Our survey customers map quarries, roadworks and farmland from a van, with one person on site. They need a folding quadcopter survey drone that carries either one heavy sensor, or a lighter one together with a camera.

1. Payload: 4 kg in all. The sensor hangs underneath from four M4 screws on a 50 mm square, and may be 170 mm wide and 140 mm deep. Up to 1 kg of the 4 kg may be a camera at the front, hung from one M6 screw and shielded from vibration.
2. Both payload places need 12 V at 15 W, Ethernet, control and a trigger line. A short circuit in a payload must not disturb the flight.
3. Mass ready to fly, with batteries and without payload: 6.7 kg.
4. Full thrust of at least 1.7 times the loaded weight, for gusts.
5. At least 15 minutes of hover with 4 kg, on 80 % of the charge.
6. Battery supply of 44.4 V nominal, as in the rest of our range.
7. With its rotors turning it stays within a 1.4 m square. Folded, it goes into a van box 900 x 700 x 500 mm inside.
8. One person folds it, unfolds it and changes batteries without tools, and nothing comes loose that can be lost.
9. Positions to a centimetre or two, with corrections by radio, and a compass that the drone's own currents do not upset.
10. Use from -10 to 40 °C, in drizzle and dust, with landings of up to 3 g on rough ground.
11. 100 a year. Parts and assembly may cost 5,000 euros each, with all tooling paid back within the first year.
12. We have a general machine shop and an assembly bench. Our suppliers cast, mould, print, form sheet metal, cut composites, wind springs and make circuit boards.

## Design

**1. What four rotors must lift**

The brief allows 6.7 + 4 = 10.7 kg. My mass estimate comes to 6.9 kg without payload, and a parachute is still to be added, so I size for 11.7 kg, or 115 N. That is 29 N a rotor in hover, and 49 N at the 1.7 times asked. A 3 g landing puts 345 N into the skids. A 1 kg camera 210 mm ahead of centre gives 2.1 N m, which the rotors trim with 2.1 / (4 x 0.322) = 1.6 N each.

**2. Rotor size: the van box decides, not the square**

The propellers are 560 mm across, on centres 628 mm apart across and 644 mm along. Tips pass 68 mm apart, and the swept area is 1,188 x 1,204 mm. The 1.4 m square would admit about 680 mm propellers, which hover on less power. Folded, though, two of the propellers point outward past their motors. Another 60 mm of radius adds 2 x 60 x 0.96 = 115 mm to a folded length of 800 mm, and the box is 900 mm.

Each rotor should give 57 N at 5,500 rpm and 1.3 N m. Hover takes about 0.66 N m. A flat outer-rotor motor of 0.7 N m rated and 1.5 N m peak drives it directly, so there is no gearbox to carry. At 160 rpm/V and 44.4 V it would run to 7,100 rpm unloaded. Full torque draws 1.3 x 160 / 9.55 = 22 A, against 28 A for the motor and 60 A for its controller. The hover margin on rated torque is thin: with a camera the front rotors take 0.69 N m. Winding heat at 40 °C has to be worked out, and may call for a larger motor.

**3. Two arms on each side that must cross**

The two pivots of a side are 263 mm apart, and each rotor is 290 mm from its pivot. On upright pivots the arms would collide half way. Arms folded nose to nose would need pivots some 650 mm apart. That fits the box, but makes the frame about two and a half times as long. I lean each pivot 6 degrees instead and fold by 112 degrees, one arm over and one under. At the crossing the axes of the 25 mm tubes are about 31 mm apart. The upper arms fold first.

**4. An arm joint that opens by hand and does not rattle**

- **Tube:** roll-wrapped carbon, 25 x 23 mm. At the screw hole near its root, 57 N x 277 mm = 15.8 N m gives about 40 MPa.
- **Hinge:** the joint face sees 57 x 295 = 16.8 N m. If the pin took it all, its two ears, 19 mm apart, would carry 880 N each: 45 MPa of shear in 5 mm of hardened steel. Block, arm root and lever are 7075-T6.
- **Latch:** a hooked lever pulls on a hardened catch backed by eight disc springs. Estimates are 148 N of pull against 101 N needed. Springs keep most of that pull as parts wear; 0.15 mm costs about a sixth. A sliding keeper blocks the lever.
- **Folded arm:** disc springs press two fibre washers with 1,420 N. At a friction of 0.2 and a 3.8 mm radius that gives 2 x 1,420 x 0.2 x 0.0038 = 2.2 N m, about twice the moment of the arm's weight.

**5. One tray as backbone, heat sink and roof edge**

The frame is milled from 6061-T6, 254 x 126 x 32 mm over its main body, with a 2.5 mm floor. Two flat plates on spacers cost less to cut, but need separate corner fittings and side walls. A die-cast tray would spread its die over only 100 frames in the first year, which the cost aim rules out. The speed controllers lie on the floor and shed their heat into it. Motor leads enter through drilled, rubber-sealed tunnels.

**6. Batteries between frame and payload**

Two 22.2 V, 9 Ah packs in series hold 400 Wh and weigh 2.5 kg. Hover at 11.7 kg takes 4 x 0.66 N m x 409 rad/s = 1.08 kW at the shafts, or 1.27 kW at an assumed 85 % efficiency. At the present 10.9 kg it takes 1.27 x (10.9 / 11.7)^1.5 = 1.14 kW, and electronics and payloads add 0.05 kW. With 80 % of the charge that lasts 16 minutes. Packs of 12 Ah would last 19 minutes, but bring the drone to 7.7 kg without payload. Packs on top would take the place of the radios and the flight controller, and put 2.5 kg above the arms. They go underneath, in a box with a hinged rear door and a sprung bolt.

The payload plate is 3 mm phenolic laminate. Held only at the legs, it would sag about 6 mm under 4 kg (modulus 8 GPa). Four stand-offs up to the battery box cut that to under 1 mm. The box then carries packs and payload: 6.5 kg x 9.81 x 3 = 191 N, or 48 N for each of its four hanging screws.

**7. Legs outside the sensor's room**

Legs splayed 25 degrees set the skids 434 mm apart. In a 3 g landing each leg takes 172 N on a 130 mm lever: 22 N m, or 51 MPa in a 25 x 23 mm carbon tube, before counting the payload plate that ties the legs together. One skid landing first may take twice that; tube and socket must be worked out for it.

**8. Clear sky, separate supplies**

The satellite antenna and compass stand on a mast, 58 mm behind the frame and 94 mm above the arms' axis, away from the heavy leads. The power board has five fused converters. Either of two runs the flight controller. The payloads have their own 12 V, 3 A converter, with a 2 A fuse for each outlet. The camera hangs on four silicone balls, with pins that catch it if one tears.

**9. Blades that fold and stay on**

A blade pulls an estimated 1,150 N at full speed. Its solid root is 6 mm thick and 18 mm wide round a 6.15 mm hole: 1,150 / 71 mm² = 16 MPa. The pin roughly triples that at the hole's edge, so fatigue in warm, damp nylon has to be calculated before release. It turns on a hardened sleeve, so the pivot screw can be tight while a wave washer alone sets the friction.

**Making it, 100 a year**

- **Milled or turned aluminium:** frame, hinges, sockets, hubs, motor base and bell. No tooling beyond jigs.
- **Sintered PA12:** canopy, pods, battery box, collars and latch keepers. Moulds for these would not pay back in a year. The process allows hollows and undercuts.
- **Moulded:** PA6-GF30 blades, because 800 a year share two moulds and their twisted section must repeat; rubber skid caps.
- **Routed phenolic laminate:** panels and flat plates. Carbon plate is stiffer, but costs more, and these loads do not need it.
- **Laser-cut:** deck, shims, key washers and foam.
- **Bought:** wound stators, magnet rings, bearings, carbon tubes, electronics, packs, connectors and fasteners.

**Order of assembly and service**

1. Fit leg sockets, end panels, mast and speed controllers to the frame.
2. Build each arm on the bench with motor, hinge and latch; set the hinge friction; screw it to its corner.
3. Seal and plug in the motor leads, then fit the propeller of the right hand.
4. Hang the camera bracket, then the battery box with its power board.
5. Fit the payload plate and push the legs up through their collars.
6. Add deck, radios, flight controller, canopy and antennas.
7. Load the packs and hang the door.

An arm comes off with eight screws, three plugs and the leads' split seal, once the canopy and the deck are off. The canopy comes off with four screws.

**Check against the brief**

1. Payload room: met, 198 mm wide and 163 mm deep below the screw heads, for 170 x 140 mm. Mounts: met, four M4 holes on a 50 mm square and an M6 thread. The deepest sensor clears flat ground by 23 mm; the buyer must say whether rough sites need longer legs. Vibration at the camera: to be tested.
2. Payload supply: met, 36 W for both places, each with a socket for Ethernet, control and trigger. Behaviour in a short circuit: to be tested.
3. Mass: missed, about 6.9 kg against 6.7 kg, before the parachute. Cells that store more per kilogram, and a lighter frame and box, must take off the excess. Whether that also makes room for the parachute's weight, and whether such cells give full thrust at -10 °C, has to be checked.
4. Thrust: to be tested, at -10 °C too, where the 9 Ah packs must still give 4 x 22 = 88 A; 4 x 57 / 115 = 1.98 calculated.
5. Hover: to be tested; 16 minutes calculated, and 15 if the parachute adds 0.5 kg.
6. Voltage: met, 44.4 V.
7. Size: met, 1,204 mm across the rotors; folded about 800 x 600 x 440 mm, in a box of 900 x 700 x 500 mm.
8. Handling: no tools and no loose pieces, met; hinged arms, latches and door stay attached. The force to shut a latch, an estimated 50 N when greased, is to be tested.
9. Position and compass: to be tested.
10. Weather and 3 g landings: to be tested. The motors are open, and water and dust would get into plain bearings, so theirs have rubber seals.
11. Cost: not costed. Sintering, laminate plates and a milled frame serve it. Parts, assembly and moulds must be priced against 5,000 euros and first-year payback.
12. Workshops: met for machining, printing, moulding, cutting, springs and circuit board; hardening and anodising still need a supplier.

The loss of one motor or one pack ends the flight, and up to 10.9 kg falls. A parachute with its own battery and trigger, which also stops the motors, must be added; its weight has to be worked out, and the lowest height at which it still helps has to be tested.

A trade-off I accept: there is no main switch, so the pack plugs isolate the supply. Still open: payload weight passes through a nylon box, whose creep at 40 °C and inserts under 3 g need a calculation.

**Too heavy, and nothing yet to break its fall**

The model that follows has neither the parachute nor the lighter cells, frame and box. All of them hold up its release: the first for the people below, the rest for the brief's 6.7 kg.

design.py (build123d, millimetres) builds the pieces and their assembly, and ends with product, the parts list, where each made piece names the folder of its shop programs. Its other words: bodies: what moves as one, the first standing still; joins: how the copies of a body hold; joints: a tree, each at 0 in the pose drawn; stops: copies that meet at the end of a range; followers: pushed along until they touch; springs: their two ends; cables: drawn only; order: each copy with the way it comes from, and how far; show: about six seconds of the product at work; carries: the load of its use; yearly: how many are made in a year; spec: the ratings, loads, sizes and flows of such a product; drives: what moves each axis; tools: tool points with their payload; balances: it walks, flies, swims or balances. Part 1 of 4:

FILE: design.py
"""A folding survey quadcopter for 4 kg of payload. The front (red hubs, gimbal bracket) is toward -y."""
import functools
import math

from build123d import *


# ---- Centre frame: one piece of aluminium, with its origin on the level of the arms
ARM_Z = 326
FRAME_W, FRAME_L, FRAME_H, FRAME_WALL, FRAME_EDGE = 126, 254, 32, 5, 5
FLOOR, FLANK_WALL, SOCKET_WALL = 2.5, 3.5, 8
TOP, FLOOR_Z = FRAME_H / 2, FLOOR - FRAME_H / 2
CORNER, ARM_ANGLE, ARM_REACH = (68, 128.5), 38.2, 313  # middle of a hinge block, and the way from there to its rotor
NECK_END, NECK_BLEND, ROOM_END = -12, 6.5, -17  # along an arm, from the middle of its hinge block
SPIGOT_W, SPIGOT_H, SPIGOT_END, SPIGOT_ROOT, CHANNEL_W, CHANNEL_Z = 22, 26, 8, 2.1, 10.4, -8
CHANNEL_END, TUNNEL_D = -10, 10  # a spigot's channel ends under its hinge block, and the leads pass the closed neck in a drilled tunnel
LEAD_SEAL, PHASE_D = (11, 8, 2.7), 2.6  # the rubber grommet that lines and shuts a tunnel: across, long, radius on which its three leads lie
BLOCK_SCREWS = [(s, t) for s in (-5.2, 5.2) for t in (-8.3, 8.3)]
DECK_SCREWS = [(x, y) for x in (-55, 55) for y in (-80, -28, 28, 80)]
HANGER_SCREWS = [(x, y) for x in (-54, 54) for y in (-54, 54)]
FLOOR_WINDOWS = [(0, 0, 100, 38), (0, 67.5, 25, 85), (0, -59.5, 25, 69), (0, -109, 36, 18), (-34, 105, 32, 22), (34, 105, 32, 22)]  # x, y, width, length
WINDOW_R, WINDOW_EDGE = 5, 0.8  # the edges are chamfered where leads pass
ESC_SIZE, ESC_AT, ESC_HOLES = (35, 69, 16), (32, 55.5), [(x, y) for x in (-12, 12) for y in (-11, 11)]  # the speed controllers lie on the floor, which is their heat sink
ESC_LEADS_Z, PHASES, PHASE_PLUG = 10, (-7, 0, 7), (5, 10, 3.5, 7)  # bullet plug: sleeve, its length, pin, its length
PANEL_W, PANEL_H, PANEL_Z, PANEL_T = 51, 24, 3.5, 1.5
PANEL_SCREWS = [(x, z) for x in (-22.5, 22.5) for z in (-6, 12)]
SMA_ROOM, LEAD_ROOM = 10, (13, 8.4)  # openings in the wall behind a panel; the puck's plug passes the second
FOOT_SCREWS, MAST_CABLE, GROMMET = [(0, 10.3), (0, 4.3)], (0, -3.6), (8, 6, 1)  # grommet: flange, hole, flange's height
SMA_HOLE, FRONT_SMA, REAR_SMA = 6.5, (10.5, 7.5), (13.5, 1)  # SMA bulkhead sockets, 1/4-36: half their spacing, height

# ---- Arm hinge. Each pivot leans, so that the two arms of one side fold across each other, one over and one under
BLOCK_END, NOSE_D, JOINT_X, RING_END = 11, 29, 18, 30
POCKET_W, POCKET_PLAY, POCKET_END, WAY_D = 29, 0.1, 8.5, 16
PIVOT, PIVOT_D, PIVOT_LEAN, FOLD = (23, -14.5), 5, 6, 112
KNUCKLE_R, EAR_IN, EAR_OUT, SHIM_T = 5, 6.1, 13, 0.5
LUG_Z = EAR_IN - 0.2
JOINT_GAP, SEAT_SHIM = 0.3, (28.6, 17.4, -7)  # the open arm lands on a steel wear shim; outside, bore, y of its open side
# Four disc springs, two nested pairs in series, press two fibre washers on the ears with 1420 N. That gives 2.2 N m of friction, twice the moment of the arm's weight, and keeps a folded arm folded.
# A nut sets that torque on each hinge, whatever the washers' thickness; 0.1 of wear costs a ninth of it. A washer keyed on the pin's flats keeps the turning from springs and nut
DISC_SPRINGS, KEY_WASHER_T, HINGE_NUT = (15, 5.2, 3.2), 1.5, (8, 2.7)  # springs: outside, bore, fitted; nut: across flats, high
PIN_HEAD, PIN_SOCKET, PIN_FLATS, PIN_THREAD, PIN_TIP = (9.5, 2.8), (3, 1.8), 4, 6, -22.5  # head and socket: across, high
FEED_HOLE = 1.2  # the hinge pin is a slip fit in the arm's knuckle, and retaining compound is run in here once it stands
WAY_EDGE, LEAD_IN = 0.5, 0.3
WAY_BUSH = (14, 8)  # bore, length: nylon, on both sides of the joint, where the leads bend as the arm folds
PLUG_D, PLUG_L, PLUG_SCREW_X, PLUG_BORE = 22.9, 39, 36, (20, 27)  # bonded into the tube
TUBE_D, TUBE_WALL = 25, 1
LATCH_PIN, LATCH_PIN_D, LATCH_OPEN, LATCH_EAR = (25.5, 17.6), 3, 18, (22.1, 21, 4)  # the pin is bonded in the lever and turns in the ear; ear: from x, to y, half height
LEVER_IN, LEVER_OUT, LEVER_H = TOP, 21, 16
FINGER_NOTCH = (-3, 19.4, 4.8)  # behind both edges of the lever's free end, which is pinched and pulled by the lips that are left: to x, to y, from z
# The lever's hook bears on a hardened catch that slides in the block against eight disc springs in series. Shut, they draw the arm onto its seat with 148 N, against 101 N that full thrust and torque ask.
# The catch then stands 0.4 off its rest, and 0.15 of scatter or wear changes the draw by a sixth. The hook's crest lifts it 0.23 more, at 5 degrees; greased, the lever takes 35 N to open and a thumb's 50 N to shut
CATCH_Y, CATCH_BACK, CATCH, CATCH_NOSE, CATCH_TRAVEL = 15.4, 8, (5, 6.8, 10.6), 2, (-0.4, 0.5)  # catch: long, wide, high
CATCH_SPRINGS, CATCH_STEM = (8, 4.2, 4), (4, 8, 4, (6, 1.3))  # outside, bore, fitted; a shoulder screw: across, long, its M3 thread, its head
CATCH_WINDOW, SPRING_ROOM, CATCH_BOSS, STEM_ROOM = (-3.3, 11.4, 13), (8.8, 11.2), 8.2, 6.5  # window: from x, high, down to y; room: high, down to y
# The block's side wall runs on into the window as two rails. The catch's grooved ends ride on them, the wider land outward, and they take the hook's side thrust right behind the nose
CATCH_RAILS, RAIL_PLAY, STEM_HOLE = (4.5, CATCH_BACK), 0.1, 4.1  # rails: from x, to x; play on each side of them; the stem only steadies the catch's tail
HOOK_BACK, HOOK_TIP, HOOK_H, HOOK_FACE, HOOK_RELIEF = -1.5, 11.5, 9.6, (16, 1.8), 2.6  # face: its undercut in degrees, and its length up to the crest
CATCH_POCKET = (3.7, 18, 19.8, 1.6)  # in the lever: from x, to x, to y, corner
LEVER_SPRING, LEVER_SPRING_X = (2.5, 0.3, 7, 11), 20.1  # outside, wire, fitted, free: lifts a freed lever clear of the block
TONGUE_END, TONGUE_OUT, TONGUE_H = -16.2, 18.2, 5
KEEPER_X, KEEPER_H, KEEPER_TAB, KEEPER_TRAVEL = 28.5, 17, (12, 4, 4.5), 3  # it is pushed up by its tab: wide, thick, high
KEEPER_LIP, KEEPER_RAMP = 1.4, 20  # how far its lip covers the tongue, and the lead-in on which the tongue lifts it
KEEPER_LUG, KEEPER_LUG_X, KEEPER_LUG_Z, KEEPER_PIN = (5, 12), 36.5, -1, (2, 24)  # a spring pin, pressed down through the lug inside the frame, slides on the wall
KEEPER_SPRING, KEEPER_SPRING_AT = (3, 0.35, 12, 16), (30.5, -5)  # outside, wire, fitted, free; x and z of its foot

# ---- Motor pod, with its origin where the rotor axis crosses the tube's axis and +x outward
POD_R, POD_TAIL, POD_NOSE, POD_SHOULDER, POD_WALL = 14.7, -39, (35, 7), (18, 14.9), 2.2
POD_ROWS = [(0, 30, 14.9, 13.6), (9, 37, 14.9, 10.6), (15, 35.5, 16, 10.6), (20, 28.5, 18.5, 13.5), (25, 23.2, 21, 16.8), (33, 22.3, 21.6, 17.3)]  # z, tail, half widths
SEAT_Z, SEAT_T, CLAMP_GAP, TUBE_PAST = 32, 4, 0.4, 6
POD_LIP = (30.5, 0.5)  # round its top: from z, how far it stands out
SEAT_BUSH = (5, 9, 0.8)  # barrel, flange, its height: the motor's screws are drawn up on these, metal to metal, and the nylon carries no preload
POD_SCREWS, POD_BOSS = [(x, y) for x in (-30, -1.5) for y in (-15.7, 15.7)], (8.8, 9, 11.5, 3)  # boss: across, up, down, corner
POD_HEAD_Z, POD_NUT_Z = -7.5, 4
POD_SADDLES, SADDLE_D = [(POD_TAIL, -13.8), (-4, 4)], 32  # where the upper half lies on the tube
POD_PIN = (-19.5, 4, 35)  # along the arm, across, long: a steel dowel through both walls of the tube keeps the rotor upright

# ---- Motor of the 6008 size, with its origin on the pod's seat
BASE_D, BASE_T, BASE_SCREW_R, BASE_NOTCH = 38, 5.5, 12.5, (11, 14)
BASE_SHOULDER, STATOR_BORE, BASE_H = 21.5, 20, 23.5
BEARING, BEARING_Z = (8, 16, 5), (1, 18.5)  # 688-2RS, with rubber seals: bore, outside, width
PRELOAD, SHAFT_NIP = (15.6, 12, 0.8), 0.6  # the lower bearing takes the thrust; the upper one floats on a wave spring. The shaft ends short of its collar.
STATOR_D, STATOR_Z, STATOR_H, SLOTS, POLES, AIR_GAP = 60, 10, 8, 24, 28, 0.4
MOTOR_D, RING_BORE, RING_Z = 69, 65, (7, 22)
BELL_TOP, BELL_FLAT, ROOF_R, ROOF_Z, ROOF_T = 30.5, 13, 30.5, 26.5, 1.4
VENT_R, BELL_POSTS, POST_W, POST_SEAT = 28.5, 8, 3.4, 2
SHAFT_D, SHAFT_HEAD, COLLAR = 8.005, (10, 1), (10.4, 4.2, 1.5)  # the shaft is k5 in its bearings; collar: outside, bore, height

# ---- Folding propeller, 22 x 8 inches, with its origin on top of the bell
BLADE_PIVOT, HUB_END_R, HUB_HALF_W, HUB_HOLE = 24, 7.5, 12, 3.3
HUB_SCREWS = [(x, y) for x in (-6, 6) for y in (-6, 6)]
HUB_LOW_T, HUB_TOP_T, HUB_BOSS, ROOT_T = 4.5, 3, (11, 1), 6
HUB_RIM = (1.4, 0.6)  # a step round the upper plate: wide, deep
SLEEVE_D, SLEEVE_SEAT, SLEEVE_FLANGE = 6, 2, (8.5, 1)  # pressed through the lower plate; an M4 screw draws the upper plate solid onto its end
BLADE_WASHER, WAVE_ROOM = (14, 6.2, 0.5), 0.6  # a wave washer gives the blade its friction
HUB_GAP = ROOT_T + 2 * BLADE_WASHER[2] + WAVE_ROOM
BLADE_ROWS = [  # radius; y of the leading and the trailing edge; their z; thickness
    (27, 6.5, -6.5, 0, 0, 2.6), (32, 10.5, -13, 0.3, -1.3, 3.0), (38, 13.5, -21, 0.9, -4.2, 3.4), (46, 16, -27, 1.8, -7.6, 3.8),
    (58, 17.3, -30.5, 2.8, -10.6, 4.1), (75, 17.5, -31.3, 3.4, -11.5, 4.1), (100, 16.7, -29.5, 3.6, -9.3, 3.9), (130, 15.5, -25, 3.5, -6, 3.5),
    (160, 14.5, -20.5, 3.4, -3.6, 3.1), (195, 13.2, -15.6, 3.3, -1.5, 2.7), (225, 12.1, -11.9, 3.2, -0.2, 2.3), (243, 11.2, -9.8, 3.2, 0.4, 2.1),
    (254, 8.2, -9.7, 3, 0.9, 1.9), (265, 2.5, -10.7, 2.8, 1.3, 1.7), (274, -3.3, -11.7, 2.5, 1.8, 1.5), (280, -8.2, -12, 2.3, 2, 1.3)]
CAMBER, BLADE_LAND, ROOT_R, ROOT_END = 0.035, 0.7, 9, 47
FULL_THRUST = 57
BLADE_SWING, BLADE_STOWED = (-91, 129), 89  # toward the trailing and the leading edge

# ---- Canopy
DECK_T, DECK_Z = 1.2, ARM_Z + TOP  # the deck is aluminium, and leads the radios' heat into the frame
CANOPY_PLAN, CANOPY_FLUTES = [(33, 130), (50, 127.5), (65, 109)], 5
CANOPY_RIBS, CANOPY_H, RIB_STEP, CANOPY_SAG, CANOPY_WALL = [(0, 11), (16, 28), (33, 45), (50, 65)], 80, 6.3, 20.5, 1.4
LUG_H, LUG_SCREW_Z = 12, 7.5
TRAY, TRAY_DAMPERS, SMALL_BALL = (72, 96), [(x, y) for x in (-29, 29) for y in (-41, 41)], (10, 5.5, 8, 1.5)  # ball, neck, gap, cap
CONTROLLER, TRAY_WINDOW = (44, 84, 16), (24, 56)
UNITS = {"Video radio": ((0, -84), (66, 44, 16)), "RTK receiver": ((24, 82), (34, 46, 13)), "Telemetry radio": ((-24, 82), (28, 46, 11))}
DECK_WINDOWS = [(0, -54, 50, 9), (0, 53.5, 60, 8), (0, -114, 36, 10), (0, 113, 56, 11), (0, 0, 76, 66), (-24, 82, 18, 26), (24, 82, 24, 26),
                *[(side * 50, 0, 14, 42) for side in (-1, 1)], *[(side * 48, y, 18, 34) for side in (-1, 1) for y in (-52, 52)]]

# ---- Power board, on the roof of the battery box and inside its hanger
BOARD, POST_H, BOARD_SCREWS = (96, 110, 2), 6, [(x, y) for x in (-43, 43) for y in (-50, 18)]
XT60, XT90, XT30 = (15.5, 16, 8, 16), (21, 24, 10, 20), (10, 12, 5.2, 0)  # wide, length of the socket, high, length of the plug outside it
XT60_POLE, XT90_POLE = 3.6, 5.45  # half the pitch of their contacts
XT60_X = {1: 37.5, -1: 19}  # for the rear and the front arms; they stand upright, and are plugged through the frame's floor
MAIN_PAD = (34.5, 34.5)  # for the 10 AWG leads
SIGNAL_PLUG, LOOM_PLUGS, RADIO_PLUG, PAYLOAD_PLUGS = (5, 8), [(0, y) for y in (-28, -35, -42)], (-2, -50), [(7, -50), (16, -50)]

# ---- Landing gear; a leg's origin is the middle of the dome on its socket, with the leg along -z
LEG_X, LEG_SPLAY, SKID_Z = 70.5, 25, 12
LEG_L = (ARM_Z - SKID_Z) / math.cos(math.radians(LEG_SPLAY))
SOCKET_D, SOCKET_L, SOCKET_FLOOR, SOCKET_DOME, SLIT = 29, 40, 13, 12, 2
PINCH, PINCH_W = (16.5, -35), 10  # screw: distance from the axis, and along it
SOCKET_SCREWS, SOCKET_SLANT, SOCKET_SEAT, SOCKET_THREAD = [(-5.5, 3), (5.5, 3)], 15, 6.5, 12  # M5 from inside, slanted so that a straight driver clears the far rim
SOCKET_DOWELS, DOWEL = [(-7, -7.5), (7, -7.5)], (4, 10)  # they take the leg's twist
COLLAR_AT, COLLAR_H, COLLAR_D = 180, 18, 32
CROSS_Z, CROSS_T, CROSS_HALF, CROSS_SCREWS = 166, 3, 122, [(108.5, y) for y in (-20.4, -6.8, 6.8, 20.4)]
CARRIER, CARRIER_EDGE, CARRIER_SCREW = (99, 28, 9.5), 1.8, (103, 4.5)  # from x, half length, depth; the screw in each end: x, and how far under the plate
PAYLOAD_POSTS = [(x, y) for x in (-58.5, 58.5) for y in (-22, 22)]  # the cross plate's middle hangs from the walls of the battery box
STAND_OFF = (7, 15, 6, 8)  # M4: across flats, long, its stud, its tapped hole
PAYLOAD_SOCKETS = {"Gimbal socket": (12, 40), "Data socket": (-10, 40)}  # their mouths look aft from the cross plate's edge, between the payload's bolts
TEE_UP, TEE_L, TEE_D, TEE_PIN, TEE_FLOOR = 37, 64, 20, 29, 10.5
TEE_SPIGOT = (17, 52)  # bore and top of a spigot that is bonded inside the leg
SKID_D, SKID_L, CAP_D, CAP_L, CAP_END, CAP_GROOVES = 16, 330, 24, 30, 4, (6, 12, 18)

# ---- Battery box
BOX_W, BOX_Y, BOX_Z, BOX_WALL, BOX_FLANGE = 129, (-104, 112), (193, 279), 2.5, 8
HANGER_W, HANGER_Y, HANGER_WALL = 120, (-73, 89), 1.2
BOX_PANELS, PANEL_RELIEF = [(-15, 54), (74, 52)], 0.9  # between the pads the side walls are thinned from inside: y, length
PACK, PACK_X, PACK_LOOP = (58, 180, 52), 29, (15, 13, 32)  # the bay takes packs up to 60 x 54
BAY_PAD, BAY_GAP, BAY_PADS_Y = (28, 5.5, 10), 4, (-60, 30)  # foam at the sides and under the roof: long, thick, wide; as squeezed
DOOR_T, DOOR_X, DOOR_PIVOT, DOOR_KNUCKLE = 2, (-58.7, 61), (-62.5, 112.5), (205, 264)
DOOR_BARREL, DOOR_PIN_D, DOOR_OPEN = 7, 2.5, 234.5  # the door swings clear of the box on one through pin, until its free edge lies on the leg
BOLT_Z, BOLT, BOLT_X, BOLT_TRAVEL, KNOB_X, KNOB_D = 234.5, (4.8, 10), (22, 64.4), 4, 41.5, 12
BOLT_STEP, BOLT_RAMP = 1.2, 30  # at its tip, for a thicker lip on the box; the lead-in of tip and lip
DOOR_SCREWS = [*[(x, BOLT_Z + z) for x in (53, 21.5, -10, -41.5) for z in (-12.5, 12.5)], *[(-55.5, BOLT_Z + z) for z in (-23, -12.5, 12.5, 23)]]
WALL_SCREWS = [(side * x, z) for side in (-1, 1) for x, z in ((54.5, 273), (57.5, 257), (57.5, 236), (57.5, 215), (54.5, 199))]
BOLT_SPRING, PAD = (4, 0.5, 18, 24), (28, 10, 14)  # the pad presses both packs home with 30 N in all
PACK_MOUTH, PACK_SLANT = (85, 272.5), 50  # y and z. The packs' sockets look down and aft from the roof, so that their plugs stand free behind the packs and pull straight out of the doorway
PACK_FLANGE, FLANGE_SCREWS = (38, 2.5), [(-15, 0), (15, 0)]
LEAD_WAY = 18  # behind the front wall, for the leads to the cross plate

# ---- Gimbal bracket, with its origin in the middle of the damper plates
BRACKET_Y, BRACKET_Z, BRACKET_T, RAIL = -190, 291, 4, (25, 32.5)
BRACKET_EARS, EAR_R = [(x, y) for x in (-35.5, 35.5) for y in (-37, 37)], 4.5
UPRIGHT_Y, UPRIGHT_SCREWS = (69, 86), [(x, y) for x in (-28.75, 28.75) for y in (73, 82)]
DAMPERS, BIG_BALL, PLATE_T = [(x, y) for x in (-41, 41) for y in (-49.5, 49.5)], (17, 9, 15.5, 1.5), 2
PIN, RETAINER = (4.1, 35.5, 15.8, 1.2), (13, 1.5, 4)  # anti-drop pin: stem, length, head, its height; its retainer, and how far under the lower plate
SHOE, SHOE_Y, SHOE_SCREWS = (19, 66, 6), -20, [(0, -44), (0, 4)]
DATA_SOCKET, GIMBAL_SOCKET = (16, 12, 5.2, 0), (20, 4)  # the gimbal's supply on one side, its video and control on the other

# ---- Mast
MAST_Y, MAST_D, MAST_FOOT_Z, SEAT_TOP, SEAT_D, SEAT_H = 185, 5, 331, 420, 30, 8
PUCK_D = 68

PRESS, PLAY = 0.02, 0.04  # on the diameter, of metal in metal
SLIP, BOND = 0.3, 0.4  # of printed pieces: the gap at a sliding face, and on the diameter of a glued seat

SUB = Mode.SUBTRACT
ON = (Align.CENTER, Align.CENTER, Align.MIN)
UNDER = (Align.CENTER, Align.CENTER, Align.MAX)
WORLD, FLIP = Location(), Rot(180, 0, 0)


def sin(angle):
    return math.sin(math.radians(angle))


def cos(angle):
    return math.cos(math.radians(angle))


def block(x0, x1, y0, y1, z0, z1, mode=Mode.ADD):
    """A box between these planes, in the piece that is being built."""
    add(Solid.make_box(abs(x1 - x0), abs(y1 - y0), abs(z1 - z0), Plane((min(x0, x1), min(y0, y1), min(z0, z1)))), mode=mode)


def rod(a, b, d, mode=Mode.ADD):
    """A cylinder from a to b, in the piece that is being built."""
    way = Vector(b) - Vector(a)
    add(Solid.make_cylinder(d / 2, way.length, Plane(a, z_dir=way)), mode=mode)


def posts(points, d, z0, z1, mode=Mode.ADD):
    """Upright bosses, or holes."""
    add([Solid.make_cylinder(d / 2, abs(z1 - z0), Plane((x, y, min(z0, z1)))) for x, y in points], mode=mode)


def outline(points, plane=Plane.XY, radius=0):
    """A polygon on a plane. A point's third value, or else radius, rounds its corner; a negative one chamfers it."""
    with BuildSketch(plane) as sketch:
        with BuildLine():
            Polyline([p[:2] for p in points], close=True)
        make_face()
        for p in points:
            if r := p[2] if len(p) > 2 else radius:
                (fillet if r > 0 else chamfer)(sketch.vertices().sort_by_distance((*p[:2], 0))[0], abs(r))
    return sketch.sketch


def slab(points, z0, z1, mode=Mode.ADD, radius=0, plane=Plane.XY):
    extrude(outline(points, plane.offset(z0), radius), z1 - z0, dir=plane.z_dir, mode=mode)


def rectangle(x, y, w, h):
    return [(x - w / 2, y - h / 2), (x + w / 2, y - h / 2), (x + w / 2, y + h / 2), (x - w / 2, y + h / 2)]


def turned(points, mode=Mode.ADD):
    """A profile of (radius, z), revolved about z."""
    add(revolve(outline(points, Plane.XZ), Axis.Z, mode=Mode.PRIVATE), mode=mode)


def reamed(at, d, depth):
    """A reamed hole with a lead-in, down from the origin of at."""
    with Locations(at):
        turned([(0, 0), (d / 2 + LEAD_IN, 0), (d / 2, -LEAD_IN), (d / 2, -depth), (0, -depth)], SUB)


def both_sides(half):
    """The points for x > 0, and their mirror image."""
    return [*half, *[(-p[0], *p[1:]) for p in reversed(half) if p[0]]]


def four_ways(quarter):
    """The points of the first quadrant, from the y axis to the x axis, mirrored all round."""
    return both_sides([*quarter, *[(p[0], -p[1], *p[2:]) for p in reversed(quarter) if p[1]]])


def on_arm(s, t):
    """In plan: s along the arm in the first quadrant and t across it, toward the frame's end."""
    return (CORNER[0] + s * cos(ARM_ANGLE) - t * sin(ARM_ANGLE), CORNER[1] + s * sin(ARM_ANGLE) + t * cos(ARM_ANGLE))


def pair(x, y):
    return [(-x, y), (x, y)]


QUADRANTS = [(1, 1), (-1, 1), (-1, -1), (1, -1)]


def corner(sx, sy, z=ARM_Z):
    return Location((sx * CORNER[0], sy * CORNER[1], z), (0, 0, math.degrees(math.atan2(sy * sin(ARM_ANGLE), sx * cos(ARM_ANGLE)))))


# ================================================================ centre frame
NECK_AT_END = on_arm((FRAME_L / 2 - CORNER[1] - TOP * cos(ARM_ANGLE)) / sin(ARM_ANGLE), TOP)
NECK_AT_FLANK = on_arm((FRAME_W / 2 - CORNER[0] - TOP * sin(ARM_ANGLE)) / cos(ARM_ANGLE), -TOP)
KEEPER_SLOT = (KEEPER_LUG_X, KEEPER_LUG_Z + KEEPER_TRAVEL / 2, KEEPER_LUG[0] + 2 * SLIP, KEEPER_LUG[1] + KEEPER_TRAVEL)
SPRING_DEPTH, SPRING_FINGER = KEEPER_SPRING[0] + 0.6, 3
SPRING_POCKET = (KEEPER_SPRING_AT[0], KEEPER_SPRING_AT[1] + (KEEPER_SPRING[2] - SPRING_FINGER - SLIP) / 2, SPRING_DEPTH, KEEPER_SPRING[2] + SPRING_FINGER + SLIP)
CHANNEL = [(CHANNEL_END, -CHANNEL_W / 2, 4.1), (SPIGOT_END + 1, -CHANNEL_W / 2), (SPIGOT_END + 1, CHANNEL_W / 2), (CHANNEL_END, CHANNEL_W / 2, 4.1)]
ESC_SCREWS = [(sx * ESC_AT[0] + x, sy * ESC_AT[1] + y) for sx, sy in QUADRANTS for x, y in ESC_HOLES]
END_HOLES = [[(SMA_ROOM, pair(*FRONT_SMA))], [(SMA_ROOM, pair(*REAR_SMA)), (3.1, FOOT_SCREWS)]]  # front, rear


def socket_screw(y, z):
    """Where a leg socket's screw passes the flank at +x; its head is toward +z."""
    return Location((FRAME_W / 2, y, z), (0, SOCKET_SLANT - 90, 0))


def frame_plan(neck_end):
    return four_ways([(*NECK_AT_END, NECK_BLEND), on_arm(neck_end, TOP), on_arm(neck_end, -TOP), (*NECK_AT_FLANK, NECK_BLEND)])


def room_plan():
    room_x, room_y, socket_x = FRAME_W / 2 - FLANK_WALL, FRAME_L / 2 - FRAME_WALL, FRAME_W / 2 - SOCKET_WALL
    cx, cy = on_arm(ROOM_END, 0)
    slope, boss_x = math.tan(math.radians(ARM_ANGLE)), DECK_SCREWS[-1][0] - 4
    bosses = [q for y in sorted({y for _, y in DECK_SCREWS if y > 0}, reverse=True) for q in ((room_x, y + 9, 6.5), (boss_x, y + 3.5, 3), (boss_x, y - 3.5, 3), (room_x if y > 50 else socket_x, y - 9, 6.5))]
    return four_ways([(cx - (room_y - cy) * slope, room_y, 8), (room_x, cy - (room_x - cx) / slope, 8), *bosses])


def make_centre_frame():
    corners, room_y = [corner(*q, 0) for q in QUADRANTS], FRAME_L / 2 - FRAME_WALL
    with BuildPart() as p:
        slab(frame_plan(0), -TOP, TOP)
        tips = [at.position for at in corners]
        fillet([e for z in (0, -1) for e in p.edges().group_by(Axis.Z)[z] if min((e.center() - t).length for t in tips) > TOP + 0.1], FRAME_EDGE)
        half, root = SPIGOT_W / 2, SPIGOT_ROOT
        spigot = [(NECK_END - 1, half + root + 0.1), (NECK_END, half + root + 0.1), (NECK_END, half, root), (SPIGOT_END, half, 1)]
        for at in corners:
            slab(rectangle(NECK_END + 10, 0, 20, 40), -TOP - 1, TOP + 1, SUB, plane=Plane(at))
            slab([*spigot, *[(q[0], -q[1], *q[2:]) for q in reversed(spigot)]], -SPIGOT_H / 2, SPIGOT_H / 2, plane=Plane(at))
        slab(room_plan(), FLOOR_Z, TOP + 1, SUB)
        for at in corners:
            slab(CHANNEL, CHANNEL_Z, TOP + 1, SUB, plane=Plane(at))
            with Locations(at):
                rod((ROOM_END - 3, 0, 0), (0, 0, 0), TUNNEL_D, SUB)
                posts(BLOCK_SCREWS, 3, -TOP, TOP, SUB)
        for window in FLOOR_WINDOWS:
            slab(rectangle(*window), -TOP, FLOOR_Z, SUB, WINDOW_R)
        chamfer([e for f in p.faces().filter_by(Axis.Z) if f.center().Z < FLOOR_Z + 0.1 and f.area > 5000 for wire in f.inner_wires() for e in wire.edges()], WINDOW_EDGE)
        posts(DECK_SCREWS, 3, TOP - 11, TOP, SUB)
        posts(ESC_SCREWS, 3.4, -TOP, FLOOR_Z, SUB)
        posts(HANGER_SCREWS, 4.5, -TOP, FLOOR_Z, SUB)
        posts([(x, y + BRACKET_Y) for x, y in UPRIGHT_SCREWS], 3.4, -TOP, FLOOR_Z, SUB)
        for end, holes in zip((Plane.XZ, Plane.XZ.rotated((0, 0, 180))), END_HOLES):
            for side in (-1, 1):
                slab(rectangle(side * KEEPER_SLOT[0], *KEEPER_SLOT[1:]), room_y, FRAME_L / 2 + 1, SUB, 1.2, end)
                slab(rectangle(side * SPRING_POCKET[0], *SPRING_POCKET[1:]), FRAME_L / 2 - SPRING_DEPTH, FRAME_L / 2, SUB, 1.2, end)
            with Locations(end):
                for d, points in [*holes, (2, PANEL_SCREWS)]:
                    posts(points, d, room_y, FRAME_L / 2, SUB)
        slab(rectangle(*MAST_CABLE, *LEAD_ROOM), -FRAME_L / 2, -room_y, SUB, 2.1, Plane.XZ)
        for side in (WORLD, Rot(0, 0, 180)):
            for at in SOCKET_SCREWS:
                with Locations(side * socket_screw(*at)):
                    turned([(0, -1), (2.65, -1), (2.65, SOCKET_SEAT), (4.5, SOCKET_SEAT), (4.5, 2 * SOCKET_SEAT), (0, 2 * SOCKET_SEAT)], SUB)
            for y, z in SOCKET_DOWELS:
                reamed(side * Location((FRAME_W / 2, y, z), (0, 90, 0)), DOWEL[0] - PRESS, SOCKET_WALL)
    return p.part


def make_deck():
    with BuildPart() as p:
        slab(four_ways([(x - 0.5, y - 0.5) for x, y in CANOPY_PLAN]), 0, DECK_T, radius=2)
        for window in DECK_WINDOWS:
            slab(rectangle(*window), 0, DECK_T, SUB, 3)
        posts([*DECK_SCREWS, *[at for name in UNITS for at in unit_screws(name)]], 3.4, 0, DECK_T, SUB)
        posts(TRAY_DAMPERS, SMALL_BALL[1], 0, DECK_T, SUB)
    return p.part


def make_controller_tray():
    with BuildPart() as p:
        slab(rectangle(0, 0, *TRAY), 0, DECK_T, radius=7)
        slab(rectangle(0, 0, *TRAY_WINDOW), 0, DECK_T, SUB, 5)
        posts(TRAY_DAMPERS, SMALL_BALL[1], 0, DECK_T, SUB)
    return p.part


def end_panel(sockets, rear):
    with BuildPart() as p:
        slab(rectangle(0, PANEL_Z, PANEL_W, PANEL_H), 0, PANEL_T, radius=2)
        posts(PANEL_SCREWS, 2.4, 0, PANEL_T, SUB)
        posts(pair(*sockets), SMA_HOLE, 0, PANEL_T, SUB)
        if rear:
            posts(FOOT_SCREWS, 3.1, 0, PANEL_T, SUB)
            posts([MAST_CABLE], GROMMET[1], 0, PANEL_T, SUB)
            block(-2, 2, MAST_CABLE[1], -TOP, 0, PANEL_T, SUB)  # the puck's lead is laid in from below
    return p.part


def make_front_panel():
    return end_panel(FRONT_SMA, False)


def make_rear_panel():
    return end_panel(REAR_SMA, True)


def make_canopy():
    crown = (CANOPY_PLAN[0][1] ** 2 + CANOPY_SAG ** 2) / (2 * CANOPY_SAG)
    axis = Axis((0, 0, CANOPY_H - crown), (1, 0, 0))

    def shell(inset):
        steps = [(x - inset * 0.45, CANOPY_H - inset - k * RIB_STEP, 1.2) for k, rib in enumerate(CANOPY_RIBS) for x in rib if x]
        with BuildPart() as body:
            revolve(outline(both_sides([*steps[:-1], (70, steps[-1][1]), (70, -20)]), Plane.XZ).rotate(axis, -25), axis, 50)
            slab(four_ways([(x - inset * k, y - inset * j) for (x, y), k, j in zip(CANOPY_PLAN, (0.1, 0.55, 1), (1, 0.95, 0.4))]), -inset, CANOPY_H + 1, Mode.INTERSECT, 1)
        return body.part

    with BuildPart() as p:
        add(shell(0))
        add(shell(CANOPY_WALL), mode=SUB)
        (x0, y0), (x1, y1), _ = CANOPY_PLAN
        posts([(sx * (x0 + (x1 - x0) * k / CANOPY_FLUTES), sy * (y0 + (y1 - y0) * k / CANOPY_FLUTES + 0.4)) for sx, sy in QUADRANTS for k in range(1, CANOPY_FLUTES)], 1.8, 0, CANOPY_H, SUB)
        for x, y in canopy_lugs():
            with Locations(Location((math.copysign(CANOPY_PLAN[2][0], x), y, LUG_SCREW_Z), (0, math.copysign(90, x), 0))):
                turned([(0, 0), (2.25, 0), (1.1, -1.15), (1.1, -CANOPY_WALL), (0, -CANOPY_WALL)], SUB)  # flush screws in the flanks
    return p.part


def canopy_lugs():
    return [(x, y) for x, y in DECK_SCREWS if abs(y) > 50]


def make_canopy_lug():
    reach = CANOPY_PLAN[2][0] - CANOPY_WALL - DECK_SCREWS[-1][0]
    with BuildPart() as p:
        slab(rectangle((reach - 4.5) / 2, 0, reach + 4.5, 11), 0, 3, radius=1.5)
        block(reach - 4.8, reach, -4, 4, 3, LUG_H)
        chamfer(p.edges().group_by(Axis.Z)[-1].sort_by(Axis.X)[-1], 1)
        posts([(0, 0)], 3.4, 0, 3, SUB)
        rod((0, 0, LUG_SCREW_Z), (reach, 0, LUG_SCREW_Z), 3, SUB)
    return p.part


BOARD_Z = BOX_Z[1] + POST_H


def make_power_board():
    with BuildPart() as p:
        slab(rectangle(0, 0, *BOARD[:2]), 0, BOARD[2])
        posts(BOARD_SCREWS, 3.2, 0, BOARD[2], SUB)
        posts([(side * x + pole, 0) for side in (-1, 1) for x in XT60_X.values() for pole in (-XT60_POLE, XT60_POLE)], 4.5, 0, BOARD[2], SUB)
        posts(pair(*MAIN_PAD), 4.4, 0, BOARD[2], SUB)
    return p.part


# ================================================================ arm hinge and latch
LEAN = Rot(PIVOT_LEAN, 0, 0)
WEB_X, KNUCKLE_IN, KNUCKLE_OUT = JOINT_X - JOINT_GAP, PIVOT[1] + KNUCKLE_R, PIVOT[1] - KNUCKLE_R
ABUTMENT, BOSS_END = CATCH_BACK + CATCH_SPRINGS[2], CATCH_BACK + CATCH_STEM[1] + CATCH_TRAVEL[0]
WINDOW_PLAN, ROOM_PLAN = (((x + ABUTMENT) / 2, 0, ABUTMENT - x, high) for x, high in ((CATCH_WINDOW[0], CATCH_WINDOW[1]), (CATCH_RAILS[0] - 2, SPRING_ROOM[0])))
CATCH_GROOVE = (POCKET_W / 2 - RAIL_PLAY - CATCH_Y, TOP + RAIL_PLAY - CATCH_Y, SPRING_ROOM[0] / 2 - RAIL_PLAY)  # from y, to y, z of its floor


def make_hinge_block():
    leaning, across = Plane(LEAN), Plane(LEAN * Plane.YZ.location)
    with BuildPart() as p:
        slab(rectangle(0, 0, FRAME_H, FRAME_H), NECK_END, BLOCK_END, radius=FRAME_EDGE, plane=Plane.YZ)
        with BuildSketch(across.offset(BLOCK_END)):
            Circle(NOSE_D / 2)
            with Locations((KNUCKLE_OUT / 2, 0)):
                Rectangle(-KNUCKLE_OUT, 2 * EAR_OUT)
        extrude(amount=WEB_X - BLOCK_END)
        for z in (EAR_IN, -EAR_OUT):
            with BuildSketch(leaning.offset(z)):
                with Locations(PIVOT):
                    Circle(KNUCKLE_R)
                    Rectangle(PIVOT[0] - WEB_X, 2 * KNUCKLE_R, align=(Align.MAX, Align.CENTER))
            extrude(amount=EAR_OUT - EAR_IN)
        with BuildSketch(Plane.YZ.offset(ABUTMENT)):
            with Locations((CATCH_Y - 1.5, 0)):
                SlotCenterToCenter(3, CATCH_BOSS)
        extrude(amount=BOSS_END - ABUTMENT)
        for side in (WORLD, FLIP):
            reamed(LEAN * Pos(*PIVOT, 0) * side * Pos(0, 0, EAR_OUT), PIVOT_D, EAR_OUT)
        slab(rectangle(0, 0, POCKET_W, SPIGOT_H + POCKET_PLAY), NECK_END, POCKET_END, SUB, 3.2, Plane.YZ)
        chamfer(p.faces().sort_by(Axis.X)[0].inner_wires()[0].edges(), 0.4)
        with Locations(Rot(0, 90, 0)):
            turned([(0, POCKET_END), (WAY_D / 2, POCKET_END), (WAY_D / 2, WEB_X - WAY_EDGE), (WAY_D / 2 + WAY_EDGE, WEB_X), (0, WEB_X)], SUB)
        posts(BLOCK_SCREWS, 3.2, -TOP, TOP, SUB)
        for start, end in ((CATCH_WINDOW[0], CATCH_RAILS[0]), (CATCH_RAILS[1], ABUTMENT)):
            slab(rectangle((start + end) / 2, 0, end - start, CATCH_WINDOW[1]), -TOP - 1, -CATCH_WINDOW[2], SUB, 1.6, Plane.XZ)
        slab(rectangle(*ROOM_PLAN), -TOP - 1, -SPRING_ROOM[1], SUB, 1.1, Plane.XZ)
        rod((BOSS_END, CATCH_Y, 0), (WEB_X, CATCH_Y, 0), STEM_ROOM, SUB)
        reamed(Location((BOSS_END, CATCH_Y, 0), (0, 90, 0)), STEM_HOLE, BOSS_END - ABUTMENT)
    return p.part


def make_catch():
    """Its origin is the middle of its back, on which the springs bear. Pushed too far, it lands on the floor of the block's socket."""
    long, wide, high = CATCH
    apex = CATCH_NOSE * (1 - math.sqrt(2)) - long
    with BuildPart() as p:
        slab([(0, -wide / 2), (0, wide / 2), (apex + wide / 2, wide / 2), (apex, 0, CATCH_NOSE), (apex + wide / 2, -wide / 2)], -high / 2, high / 2)
        for side in (-1, 1):
            block(apex, 0, *CATCH_GROOVE[:2], side * CATCH_GROOVE[2], side * high, SUB)
        rod((0, 0, 0), (apex, 0, 0), 3, SUB)
    return p.part


def make_seat_shim():
    with BuildPart() as p:
        add(tube(*SEAT_SHIM[:2], JOINT_GAP))
        block(-TOP, SEAT_SHIM[2], -TOP, TOP, 0, JOINT_GAP, SUB)
        posts([(CATCH_Y * cos(PIVOT_LEAN), -CATCH_Y * sin(PIVOT_LEAN))], STEM_ROOM + 0.5, 0, JOINT_GAP, SUB)
    return p.part


def lug_plan():
    """The moving knuckle: round, and running out in the flat that lands on the block's web when the arm is folded."""
    dx, dy = WEB_X - PIVOT[0], -KNUCKLE_R
    normal = math.degrees(math.atan2(dy, dx) - math.acos(KNUCKLE_R / math.hypot(dx, dy))) + FOLD
    touch = (PIVOT[0] + KNUCKLE_R * cos(normal), PIVOT[1] + KNUCKLE_R * sin(normal))
    heel = (RING_END, touch[1] - (RING_END - touch[0]) * cos(normal) / sin(normal))
    with BuildSketch(Plane.XY.offset(-LUG_Z)) as s:
        with BuildLine():
            Polyline(touch, heel, (RING_END, KNUCKLE_IN), (JOINT_X, KNUCKLE_IN), (JOINT_X, PIVOT[1]))
            RadiusArc((JOINT_X, PIVOT[1]), touch, -KNUCKLE_R)
        make_face()
    return s.sketch


PLUG_END = RING_END + PLUG_L
PLUG_OUTSIDE = [(PLUG_BORE[0] / 2 + 0.5, PLUG_END), (PLUG_D / 2, PLUG_END, -0.6), (PLUG_D / 2, RING_END)]
PLUG_INSIDE = [(PLUG_BORE[0] / 2, PLUG_END - 0.5), (PLUG_BORE[0] / 2, PLUG_END - PLUG_BORE[1]), (WAY_D / 2, PLUG_END - PLUG_BORE[1] - 2), (WAY_D / 2, JOINT_X)]


def make_arm_root():
    clear = KNUCKLE_R + 0.3
    with BuildPart() as p:
        with Locations(Rot(0, 90, 0)):
            turned([*PLUG_OUTSIDE, (NOSE_D / 2, RING_END), (NOSE_D / 2, JOINT_X), *reversed(PLUG_INSIDE)])
        extrude(lug_plan(), 2 * LUG_Z)
        relief = [(JOINT_X - 1, PIVOT[1] + clear), (PIVOT[0] + clear, PIVOT[1] + clear, clear - 0.1), (PIVOT[0] + clear, -20), (JOINT_X - 1, -20)]
        slab(relief, LUG_Z, TOP, SUB)
        slab(relief, -TOP, -LUG_Z, SUB)
        with Locations(LEAN.inverse()):
            x, y, z = LATCH_EAR
            add(extrude(outline([(WAY_D / 2, -z), (y, -z, 1), (y, z, 1), (WAY_D / 2, z)], Plane.YZ.offset(x)), RING_END - x, dir=(1, 0, 0), mode=Mode.PRIVATE))
            rod((LEVER_SPRING_X, LEVER_IN - LEVER_SPRING[2], 0), (LEVER_SPRING_X, TOP, 0), LEVER_SPRING[0] + 0.2, SUB)
            posts([(PLUG_SCREW_X, 0)], 3, -TOP, TOP, SUB)
        for side in (WORLD, FLIP):
            reamed(Pos(*PIVOT, 0) * side * Pos(0, 0, LUG_Z), PIVOT_D, LUG_Z)
            reamed(LEAN.inverse() * Pos(*LATCH_PIN, 0) * side * Pos(0, 0, LATCH_EAR[2]), LATCH_PIN_D + PLAY / 2, LATCH_EAR[2])
        rod((*PIVOT, 0), (PIVOT[0], KNUCKLE_OUT - 1, 0), FEED_HOLE, SUB)
        with Locations(Rot(0, 90, 0)):
            turned([(0, JOINT_X), (WAY_D / 2 + WAY_EDGE, JOINT_X), (WAY_D / 2, JOINT_X + WAY_EDGE), (WAY_D / 2, RING_END), (0, RING_END)], SUB)
    return p.part


RELIEF = (1, 0.25)  # wide, deep: where the grinding wheel runs out


def headed_pin(d, under_head, tip, head, thread):
    r, way = d / 2, math.copysign(1, tip - under_head)
    neck, back = under_head + way * RELIEF[0], under_head - way * head[1]
    with BuildPart() as p:
        turned([(0, tip), (r, tip, -0.3), (r, neck), (r - RELIEF[1], neck), (r - RELIEF[1], under_head), (head[0] / 2, under_head), (head[0] / 2, back), (0, back)])
        posts([(0, 0)], thread[0], tip - way * thread[1], tip, SUB)
    return p.part


PIN_SEAT = EAR_OUT + SHIM_T  # under the pin's head
PIN_TOP, PIN_NECK, FLATS_END = PIN_SEAT + PIN_HEAD[1], PIN_SEAT - RELIEF[0], 0.3 - PIN_SEAT
PIN_DOME = [(0, PIN_TOP), (PIN_HEAD[0] / 2, PIN_TOP, PIN_HEAD[1] - 0.4), (PIN_HEAD[0] / 2, PIN_SEAT)]


def make_hinge_pin():
    """Bonded in the arm, it turns in the block's ears."""
    r, thread = (PIVOT_D - PLAY) / 2, PIN_TIP + PIN_THREAD
    with BuildPart() as p:
        turned([*PIN_DOME, (r - RELIEF[1], PIN_SEAT), (r - RELIEF[1], PIN_NECK), (r, PIN_NECK), (r, thread), (PIVOT_D / 2, thread), (PIVOT_D / 2, PIN_TIP, -0.5), (0, PIN_TIP)])
        for side in (-1, 1):
            block(-PIVOT_D, PIVOT_D, side * (PIN_FLATS - PLAY) / 2, side * PIVOT_D, PIN_TIP, FLATS_END, SUB)
        with BuildSketch(Plane.XY.offset(PIN_TOP)):
            RegularPolygon(PIN_SOCKET[0] / 2, 6, major_radius=False)
        extrude(amount=-PIN_SOCKET[1], mode=SUB)
    return p.part


def make_key_washer():
    with BuildPart() as p:
        with BuildSketch():
            Circle(KNUCKLE_R)
            with BuildSketch(mode=SUB):
                Circle(PIVOT_D / 2 + 0.1)
                Rectangle(2 * PIVOT_D, PIN_FLATS + 0.1, mode=Mode.INTERSECT)
        extrude(amount=KEY_WASHER_T)
    return p.part


FORK_H = 2 * LATCH_EAR[2] + 0.2
FORK_X = LATCH_PIN[0] - (LATCH_PIN[0] - LATCH_EAR[0]) * cos(LATCH_OPEN) - (LATCH_EAR[1] - LATCH_PIN[1]) * sin(LATCH_OPEN)  # its floor meets the ear when the lever is open


HOOK_BEARS = (CATCH_BACK - CATCH[0] + CATCH_NOSE * (1 - cos(HOOK_FACE[0])), CATCH_Y - CATCH_NOSE * sin(HOOK_FACE[0]))  # where it touches the catch
HOOK_CREST = (HOOK_BEARS[0] + HOOK_FACE[1] * sin(HOOK_FACE[0]), HOOK_BEARS[1] - HOOK_FACE[1] * cos(HOOK_FACE[0]))
LEVER_POCKET = (sum(CATCH_POCKET[:2]) / 2, 0, CATCH_POCKET[1] - CATCH_POCKET[0], CATCH_WINDOW[1])

def make_latch_lever():
    cheek, (notch_x, notch_y, notch_z) = LEVER_OUT - LATCH_PIN[1], FINGER_NOTCH
    relief = (HOOK_BEARS[0] + HOOK_RELIEF * cos(HOOK_FACE[0]), HOOK_BEARS[1] + HOOK_RELIEF * sin(HOOK_FACE[0]))
    hook = [(HOOK_BACK, LEVER_IN, 1.1), (HOOK_BACK, HOOK_TIP, 1), (HOOK_CREST[0], HOOK_TIP, 1), (*HOOK_CREST, 1), HOOK_BEARS, (relief[0], LEVER_IN)]
    with BuildPart() as p:
        with BuildSketch(Plane.XY.offset(-LEVER_H / 2)) as s:
            add(outline([(NECK_END, LEVER_IN), *hook, (LATCH_PIN[0], LEVER_IN), (LATCH_PIN[0], LEVER_OUT), (NECK_END, LEVER_OUT)]))
            with Locations(relief):
                Circle(HOOK_RELIEF, mode=SUB)
            with Locations(LATCH_PIN):
                Circle(cheek)
            fillet(s.vertices().sort_by_distance((LATCH_PIN[0] - cheek, LEVER_IN, 0))[0], 2.1)
        extrude(amount=LEVER_H)
        for side in (-1, 1):
            block(NECK_END, relief[0], HOOK_TIP, LEVER_IN, side * HOOK_H / 2, side * LEVER_H, SUB)
            slab([(NECK_END - 1, HOOK_TIP), (notch_x, HOOK_TIP), (notch_x, notch_y, 3.1), (NECK_END - 1, notch_y)], *sorted((side * notch_z, side * LEVER_H)), SUB)
        block(TONGUE_END, NECK_END, LEVER_IN, TONGUE_OUT, -TONGUE_H / 2, TONGUE_H / 2)
        slab(rectangle(*LEVER_POCKET), -CATCH_POCKET[2], -LEVER_IN, SUB, CATCH_POCKET[3], Plane.XZ)
        block(FORK_X, RING_END, LATCH_PIN[1] - cheek, LEVER_OUT, -FORK_H / 2, FORK_H / 2, SUB)
        posts([LATCH_PIN], LATCH_PIN_D + PLAY / 2, -TOP, TOP, SUB)
    return p.part


KEEPER_PIN_Y = -FRAME_WALL - SLIP - KEEPER_PIN[0] / 2


def make_keeper():
    """Slides up the frame's end face, on which its origin lies, and holds the lever's tongue behind its lip."""
    def beside(s, t):
        return on_arm(s, t)[0], on_arm(s, t)[1] - FRAME_L / 2

    h, nose, lip, edge, (spring_x, spring_z) = KEEPER_H / 2, NECK_END - 0.4, TONGUE_OUT + SLIP, TONGUE_H / 2 - KEEPER_LIP, KEEPER_SPRING_AT
    sill, over = -TONGUE_H / 2 - SLIP - KEEPER_TRAVEL, TONGUE_H / 2 + SLIP
    with BuildPart() as p:
        slab([(KEEPER_X, 0), (NECK_AT_END[0] - 2.6, 0), beside(-20, TOP + SLIP), beside(nose, TOP + SLIP), beside(nose, LEVER_OUT), (KEEPER_X, beside(nose, LEVER_OUT)[1], 1.5)], -h, h)
        slab([(KEEPER_X, 0.6), (KEEPER_X + KEEPER_TAB[0] - 2, 0.6), (KEEPER_X + KEEPER_TAB[0], KEEPER_TAB[1]), (KEEPER_X, KEEPER_TAB[1])], -h - KEEPER_TAB[2], -h)
        gate = [(TOP, sill), (lip + 7, sill), (lip + 7, edge + 6.6 * math.tan(math.radians(KEEPER_RAMP))), (lip + 0.4, edge), (lip, edge), (lip, over), (TOP, over)]
        slab(gate, TONGUE_END - 0.4, NECK_END, SUB, plane=Plane(Pos(0, -FRAME_L / 2, 0) * corner(1, 1, 0) * Plane.YZ.location))
        slab(rectangle(KEEPER_LUG_X, KEEPER_LUG_Z, *KEEPER_LUG), -2, 2.7 - KEEPER_PIN_Y, radius=1.3, plane=Plane.XZ)
        slab(rectangle(spring_x, spring_z - SPRING_FINGER / 2, KEEPER_SPRING[0], SPRING_FINGER), 0, SPRING_DEPTH - SLIP, radius=1, plane=Plane.XZ)
        posts([(KEEPER_LUG_X, KEEPER_PIN_Y)], KEEPER_PIN[0], -h, h, SUB)
    return p.part


def make_keeper_mirrored():
    with BuildPart() as p:
        add(mirror(make_keeper(), Plane.YZ, mode=Mode.PRIVATE))
    return p.part


def coil_spring(outside, wire, fitted, free):
    return tube(outside, outside - 2 * wire, fitted)


def make_keeper_spring():
    return coil_spring(*KEEPER_SPRING)


def make_lever_spring():
    return coil_spring(*LEVER_SPRING)


ARM_TUBE_L = ARM_REACH + TUBE_PAST - RING_END


def make_arm_tube():
    with BuildPart() as p:
        add(tube(TUBE_D, TUBE_D - 2 * TUBE_WALL, ARM_TUBE_L))
        for x, d, start in ((PLUG_SCREW_X, 3.1, 0), (ARM_REACH + POD_PIN[0], POD_PIN[1], -TUBE_D)):
            rod((start, 0, x - RING_END), (TUBE_D, 0, x - RING_END), d, SUB)
    return p.part


# ================================================================ pod and motor
def pod_section(z, tail, waist, haunch, inset):
    (nx, ny), (sx, sy) = POD_NOSE, POD_SHOULDER
    nose = [(sx - 0.2 * inset, sy - inset), (nx - inset, ny - 0.65 * inset)]
    side = [(0, waist - inset), (-0.6 * (tail - inset), haunch - 0.8 * inset)]
    with BuildSketch(Plane.XY.offset(z)) as s:
        with BuildLine():
            Polyline(*nose, *[(x, -y) for x, y in reversed(nose)])
            Spline(nose[0], *side, (inset - tail, 0), *[(x, -y) for x, y in reversed([nose[0], *side])])
        make_face()
        fillet(s.vertices().group_by(Axis.X)[-1], 3.5 - inset)
    return s.sketch


def pod_nose(inset):
    (nx, ny), (sx, sy) = POD_NOSE, POD_SHOULDER
    half = [(sx - 2, sy - inset), (sx - 0.2 * inset, sy - inset), (nx - inset, ny - 0.65 * inset, 3.5 - inset)]
    return [*half, *[(q[0], -q[1], *q[2:]) for q in reversed(half)]]


def pod_bosses(z0, z1):
    with BuildSketch(Plane.XY.offset(z0), mode=Mode.PRIVATE) as s:
        with Locations(*POD_SCREWS):
            RectangleRounded(POD_BOSS[0], POD_BOSS[0], POD_BOSS[3])
    extrude(s.sketch, z1 - z0)


POD_PIN_Z = 0.2 - POD_R


def make_pod_top():
    ceiling = SEAT_Z - SEAT_T
    with BuildPart() as p:
        loft([pod_section(*row, 0) for row in POD_ROWS])
        rod((POD_TAIL, 0, 0), (-8, 0, 0), 2 * POD_R)
        extrude(pod_section(POD_LIP[0], *POD_ROWS[-1][1:], -POD_LIP[1]), POD_ROWS[-1][0] - POD_LIP[0], dir=(0, 0, 1))
        pod_bosses(0, POD_BOSS[1])
        block(POD_TAIL - 1, 40, -25, 25, -20, CLAMP_GAP / 2, SUB)
        with BuildPart(mode=SUB):
            loft([pod_section(z, min(tail, 24.5), waist, max(haunch, 13), POD_WALL) for z, tail, waist, haunch in POD_ROWS])
            block(-30, 40, -25, 25, ceiling, 40, SUB)
            for x0, x1 in POD_SADDLES:
                rod((x0, 0, 0), (x1, 0, 0), SADDLE_D, SUB)
            posts([(POD_PIN[0], 0)], 9, 0, ceiling, SUB)
        rod((POD_TAIL, 0, 0), (TUBE_PAST, 0, 0), TUBE_D, SUB)
        posts([(POD_PIN[0], 0)], POD_PIN[1] + 0.2, 0, POD_PIN_Z + POD_PIN[2], SUB)
        posts([(0, 0)], BASE_D + 2 * SLIP, SEAT_Z, SEAT_Z + 2, SUB)
        posts([(0, 0)], 14, ceiling - 1, SEAT_Z, SUB)
        posts(base_screws(), SEAT_BUSH[0] + 0.2, ceiling - 1, SEAT_Z, SUB)
        slab([(20.5, -10), (32, -4.6), (32, 4.6), (20.5, 10)], ceiling - 1, SEAT_Z + 2, SUB, 1.5)
        posts(POD_SCREWS, 3.3, 0, POD_BOSS[1], SUB)
        with BuildSketch(Plane.XY.offset(POD_NUT_Z)):
            with Locations(*POD_SCREWS):
                RegularPolygon(2.9, 6, major_radius=False)
        extrude(amount=POD_BOSS[1] + 4.3 - POD_NUT_Z, mode=SUB)
        for x, y in POD_SCREWS:  # the lock nuts go in from the side, over the bosses
            block(x - 3.35, x + 3.35, y, 2 * y, POD_BOSS[1], POD_BOSS[1] + 4.3, SUB)
    return p.part


def make_pod_bottom():
    with BuildPart() as p:
        slab(pod_nose(0), -POD_SHOULDER[1], 0)
        fillet(p.edges().group_by(Axis.Z)[0].filter_by(lambda e: e.center().X > POD_SHOULDER[0] - 1.5), 2)
        rod((POD_TAIL, 0, 0), (POD_SHOULDER[0] - 1, 0, 0), 2 * POD_R)
        loft([outline(rectangle(0, 0, 2 * half, 2 * half), Plane.YZ.offset(x), r) for x, half, r in ((0, POD_R - 0.3, POD_R - 0.5), (POD_SHOULDER[0] - 2, POD_SHOULDER[1], 2))])
        pod_bosses(-POD_BOSS[2], 0)
        block(POD_TAIL - 1, 40, -25, 25, -CLAMP_GAP / 2, 20, SUB)
        rod((POD_TAIL, 0, 0), (TUBE_PAST, 0, 0), TUBE_D, SUB)
        rod((TUBE_PAST, 0, 0), (POD_SHOULDER[0] + 1, 0, 0), TUBE_D - 2, SUB)
        slab(pod_nose(POD_WALL)[1:-1], POD_WALL - POD_R, 0, SUB)
        block(24, 26, -4, 4, -20, -10, SUB)  # drain
        posts(POD_SCREWS, 3.3, -POD_BOSS[2], 0, SUB)
        posts(POD_SCREWS, 5.9, -POD_R - 1, POD_HEAD_Z, SUB)
        posts([(POD_PIN[0], 0)], POD_PIN[1] + 0.2, -POD_R - 1, 0, SUB)
    return p.part


def base_screws():
    return [(BASE_SCREW_R * cos(a), BASE_SCREW_R * sin(a)) for a in range(45, 360, 90)]


BASE_SPIGOT, BASE_RIB = (STATOR_BORE - PLAY) / 2, BEARING[1] / 2 - 1
BASE_OUTSIDE = [(BASE_SPIGOT, BASE_H, -0.5), (BASE_SPIGOT, STATOR_Z), (BASE_SHOULDER / 2, STATOR_Z), (BASE_SHOULDER / 2, BASE_T, 0.8), (BASE_D / 2, BASE_T), (BASE_D / 2, 0)]
UPPER_SEAT, LOWER_SEAT = ([(d / 2, mouth, -0.3), (d / 2, floor), (BASE_RIB, floor)]
                          for d, mouth, floor in ((BEARING[1] + PRESS / 2, BASE_H, BEARING_Z[1] - PRELOAD[2]), (BEARING[1] - PRESS / 2, 0, BEARING_Z[0] + BEARING[2])))


def make_motor_base():
    with BuildPart() as p:
        turned([*BASE_OUTSIDE, *LOWER_SEAT, *reversed(UPPER_SEAT)])
        for a in range(0, 360, 90):
            slab(rectangle(BASE_NOTCH[1] + 6, 0, 12, BASE_NOTCH[0]), 0, BASE_T, SUB, 3.5, Plane(Rot(0, 0, a)))
        posts(base_screws(), 3, 0, BASE_T, SUB)
    return p.part


BELL_OUTSIDE = [(BELL_FLAT, BELL_TOP), (ROOF_R + 1.5, ROOF_Z - 0.3), (MOTOR_D / 2, ROOF_Z - 1.8), (MOTOR_D / 2, RING_Z[1])]
BELL_BORE = SHAFT_D - PRESS
BELL_UNDER = [((RING_BORE - PLAY) / 2, RING_Z[1]), ((RING_BORE - PLAY) / 2, RING_Z[1] - POST_SEAT), (ROOF_R + 0.3, RING_Z[1] - POST_SEAT), (ROOF_R + 0.3, ROOF_Z - ROOF_T),
              (BELL_FLAT, ROOF_Z - ROOF_T), (BELL_FLAT, BASE_H + 0.7), (COLLAR[0] / 2, BASE_H + 0.7), (COLLAR[0] / 2, BASE_H)]


def vent_plan():
    """What is left of the bell in plan: the roof, and the posts that reach out to the magnet ring."""
    with BuildSketch(Plane.XY.offset(RING_Z[1] - POST_SEAT)) as s:
        Circle(VENT_R)
        with PolarLocations(VENT_R, BELL_POSTS, start_angle=180 / BELL_POSTS):
            Rectangle(16, POST_W)
        fillet([v for v in s.vertices() if math.hypot(v.X, v.Y) < VENT_R + 0.1], 2.1)
    return s.sketch


def make_motor_bell():
    with BuildPart() as p:
        turned([(BELL_BORE / 2, BELL_TOP, -0.3), *BELL_OUTSIDE, *BELL_UNDER, (BELL_BORE / 2, BASE_H)])
        extrude(vent_plan(), 12, mode=Mode.INTERSECT)
        posts(HUB_SCREWS, 3, BASE_H, BELL_TOP, SUB)
    return p.part


SHAFT = (SHAFT_D, BELL_TOP, BEARING_Z[0] + SHAFT_NIP, SHAFT_HEAD, (4, 9.5))


def make_motor_shaft():
    return headed_pin(*SHAFT)


def make_shaft_collar():
    return tube(*COLLAR)


SPACER = (COLLAR[0], BEARING[0] + 0.1, BEARING_Z[1] - BEARING_Z[0] - BEARING[2])


def make_bearing_spacer():
    """Stands between the inner rings, so that the shaft's screw clamps through it and not through the balls."""
    return tube(*SPACER)
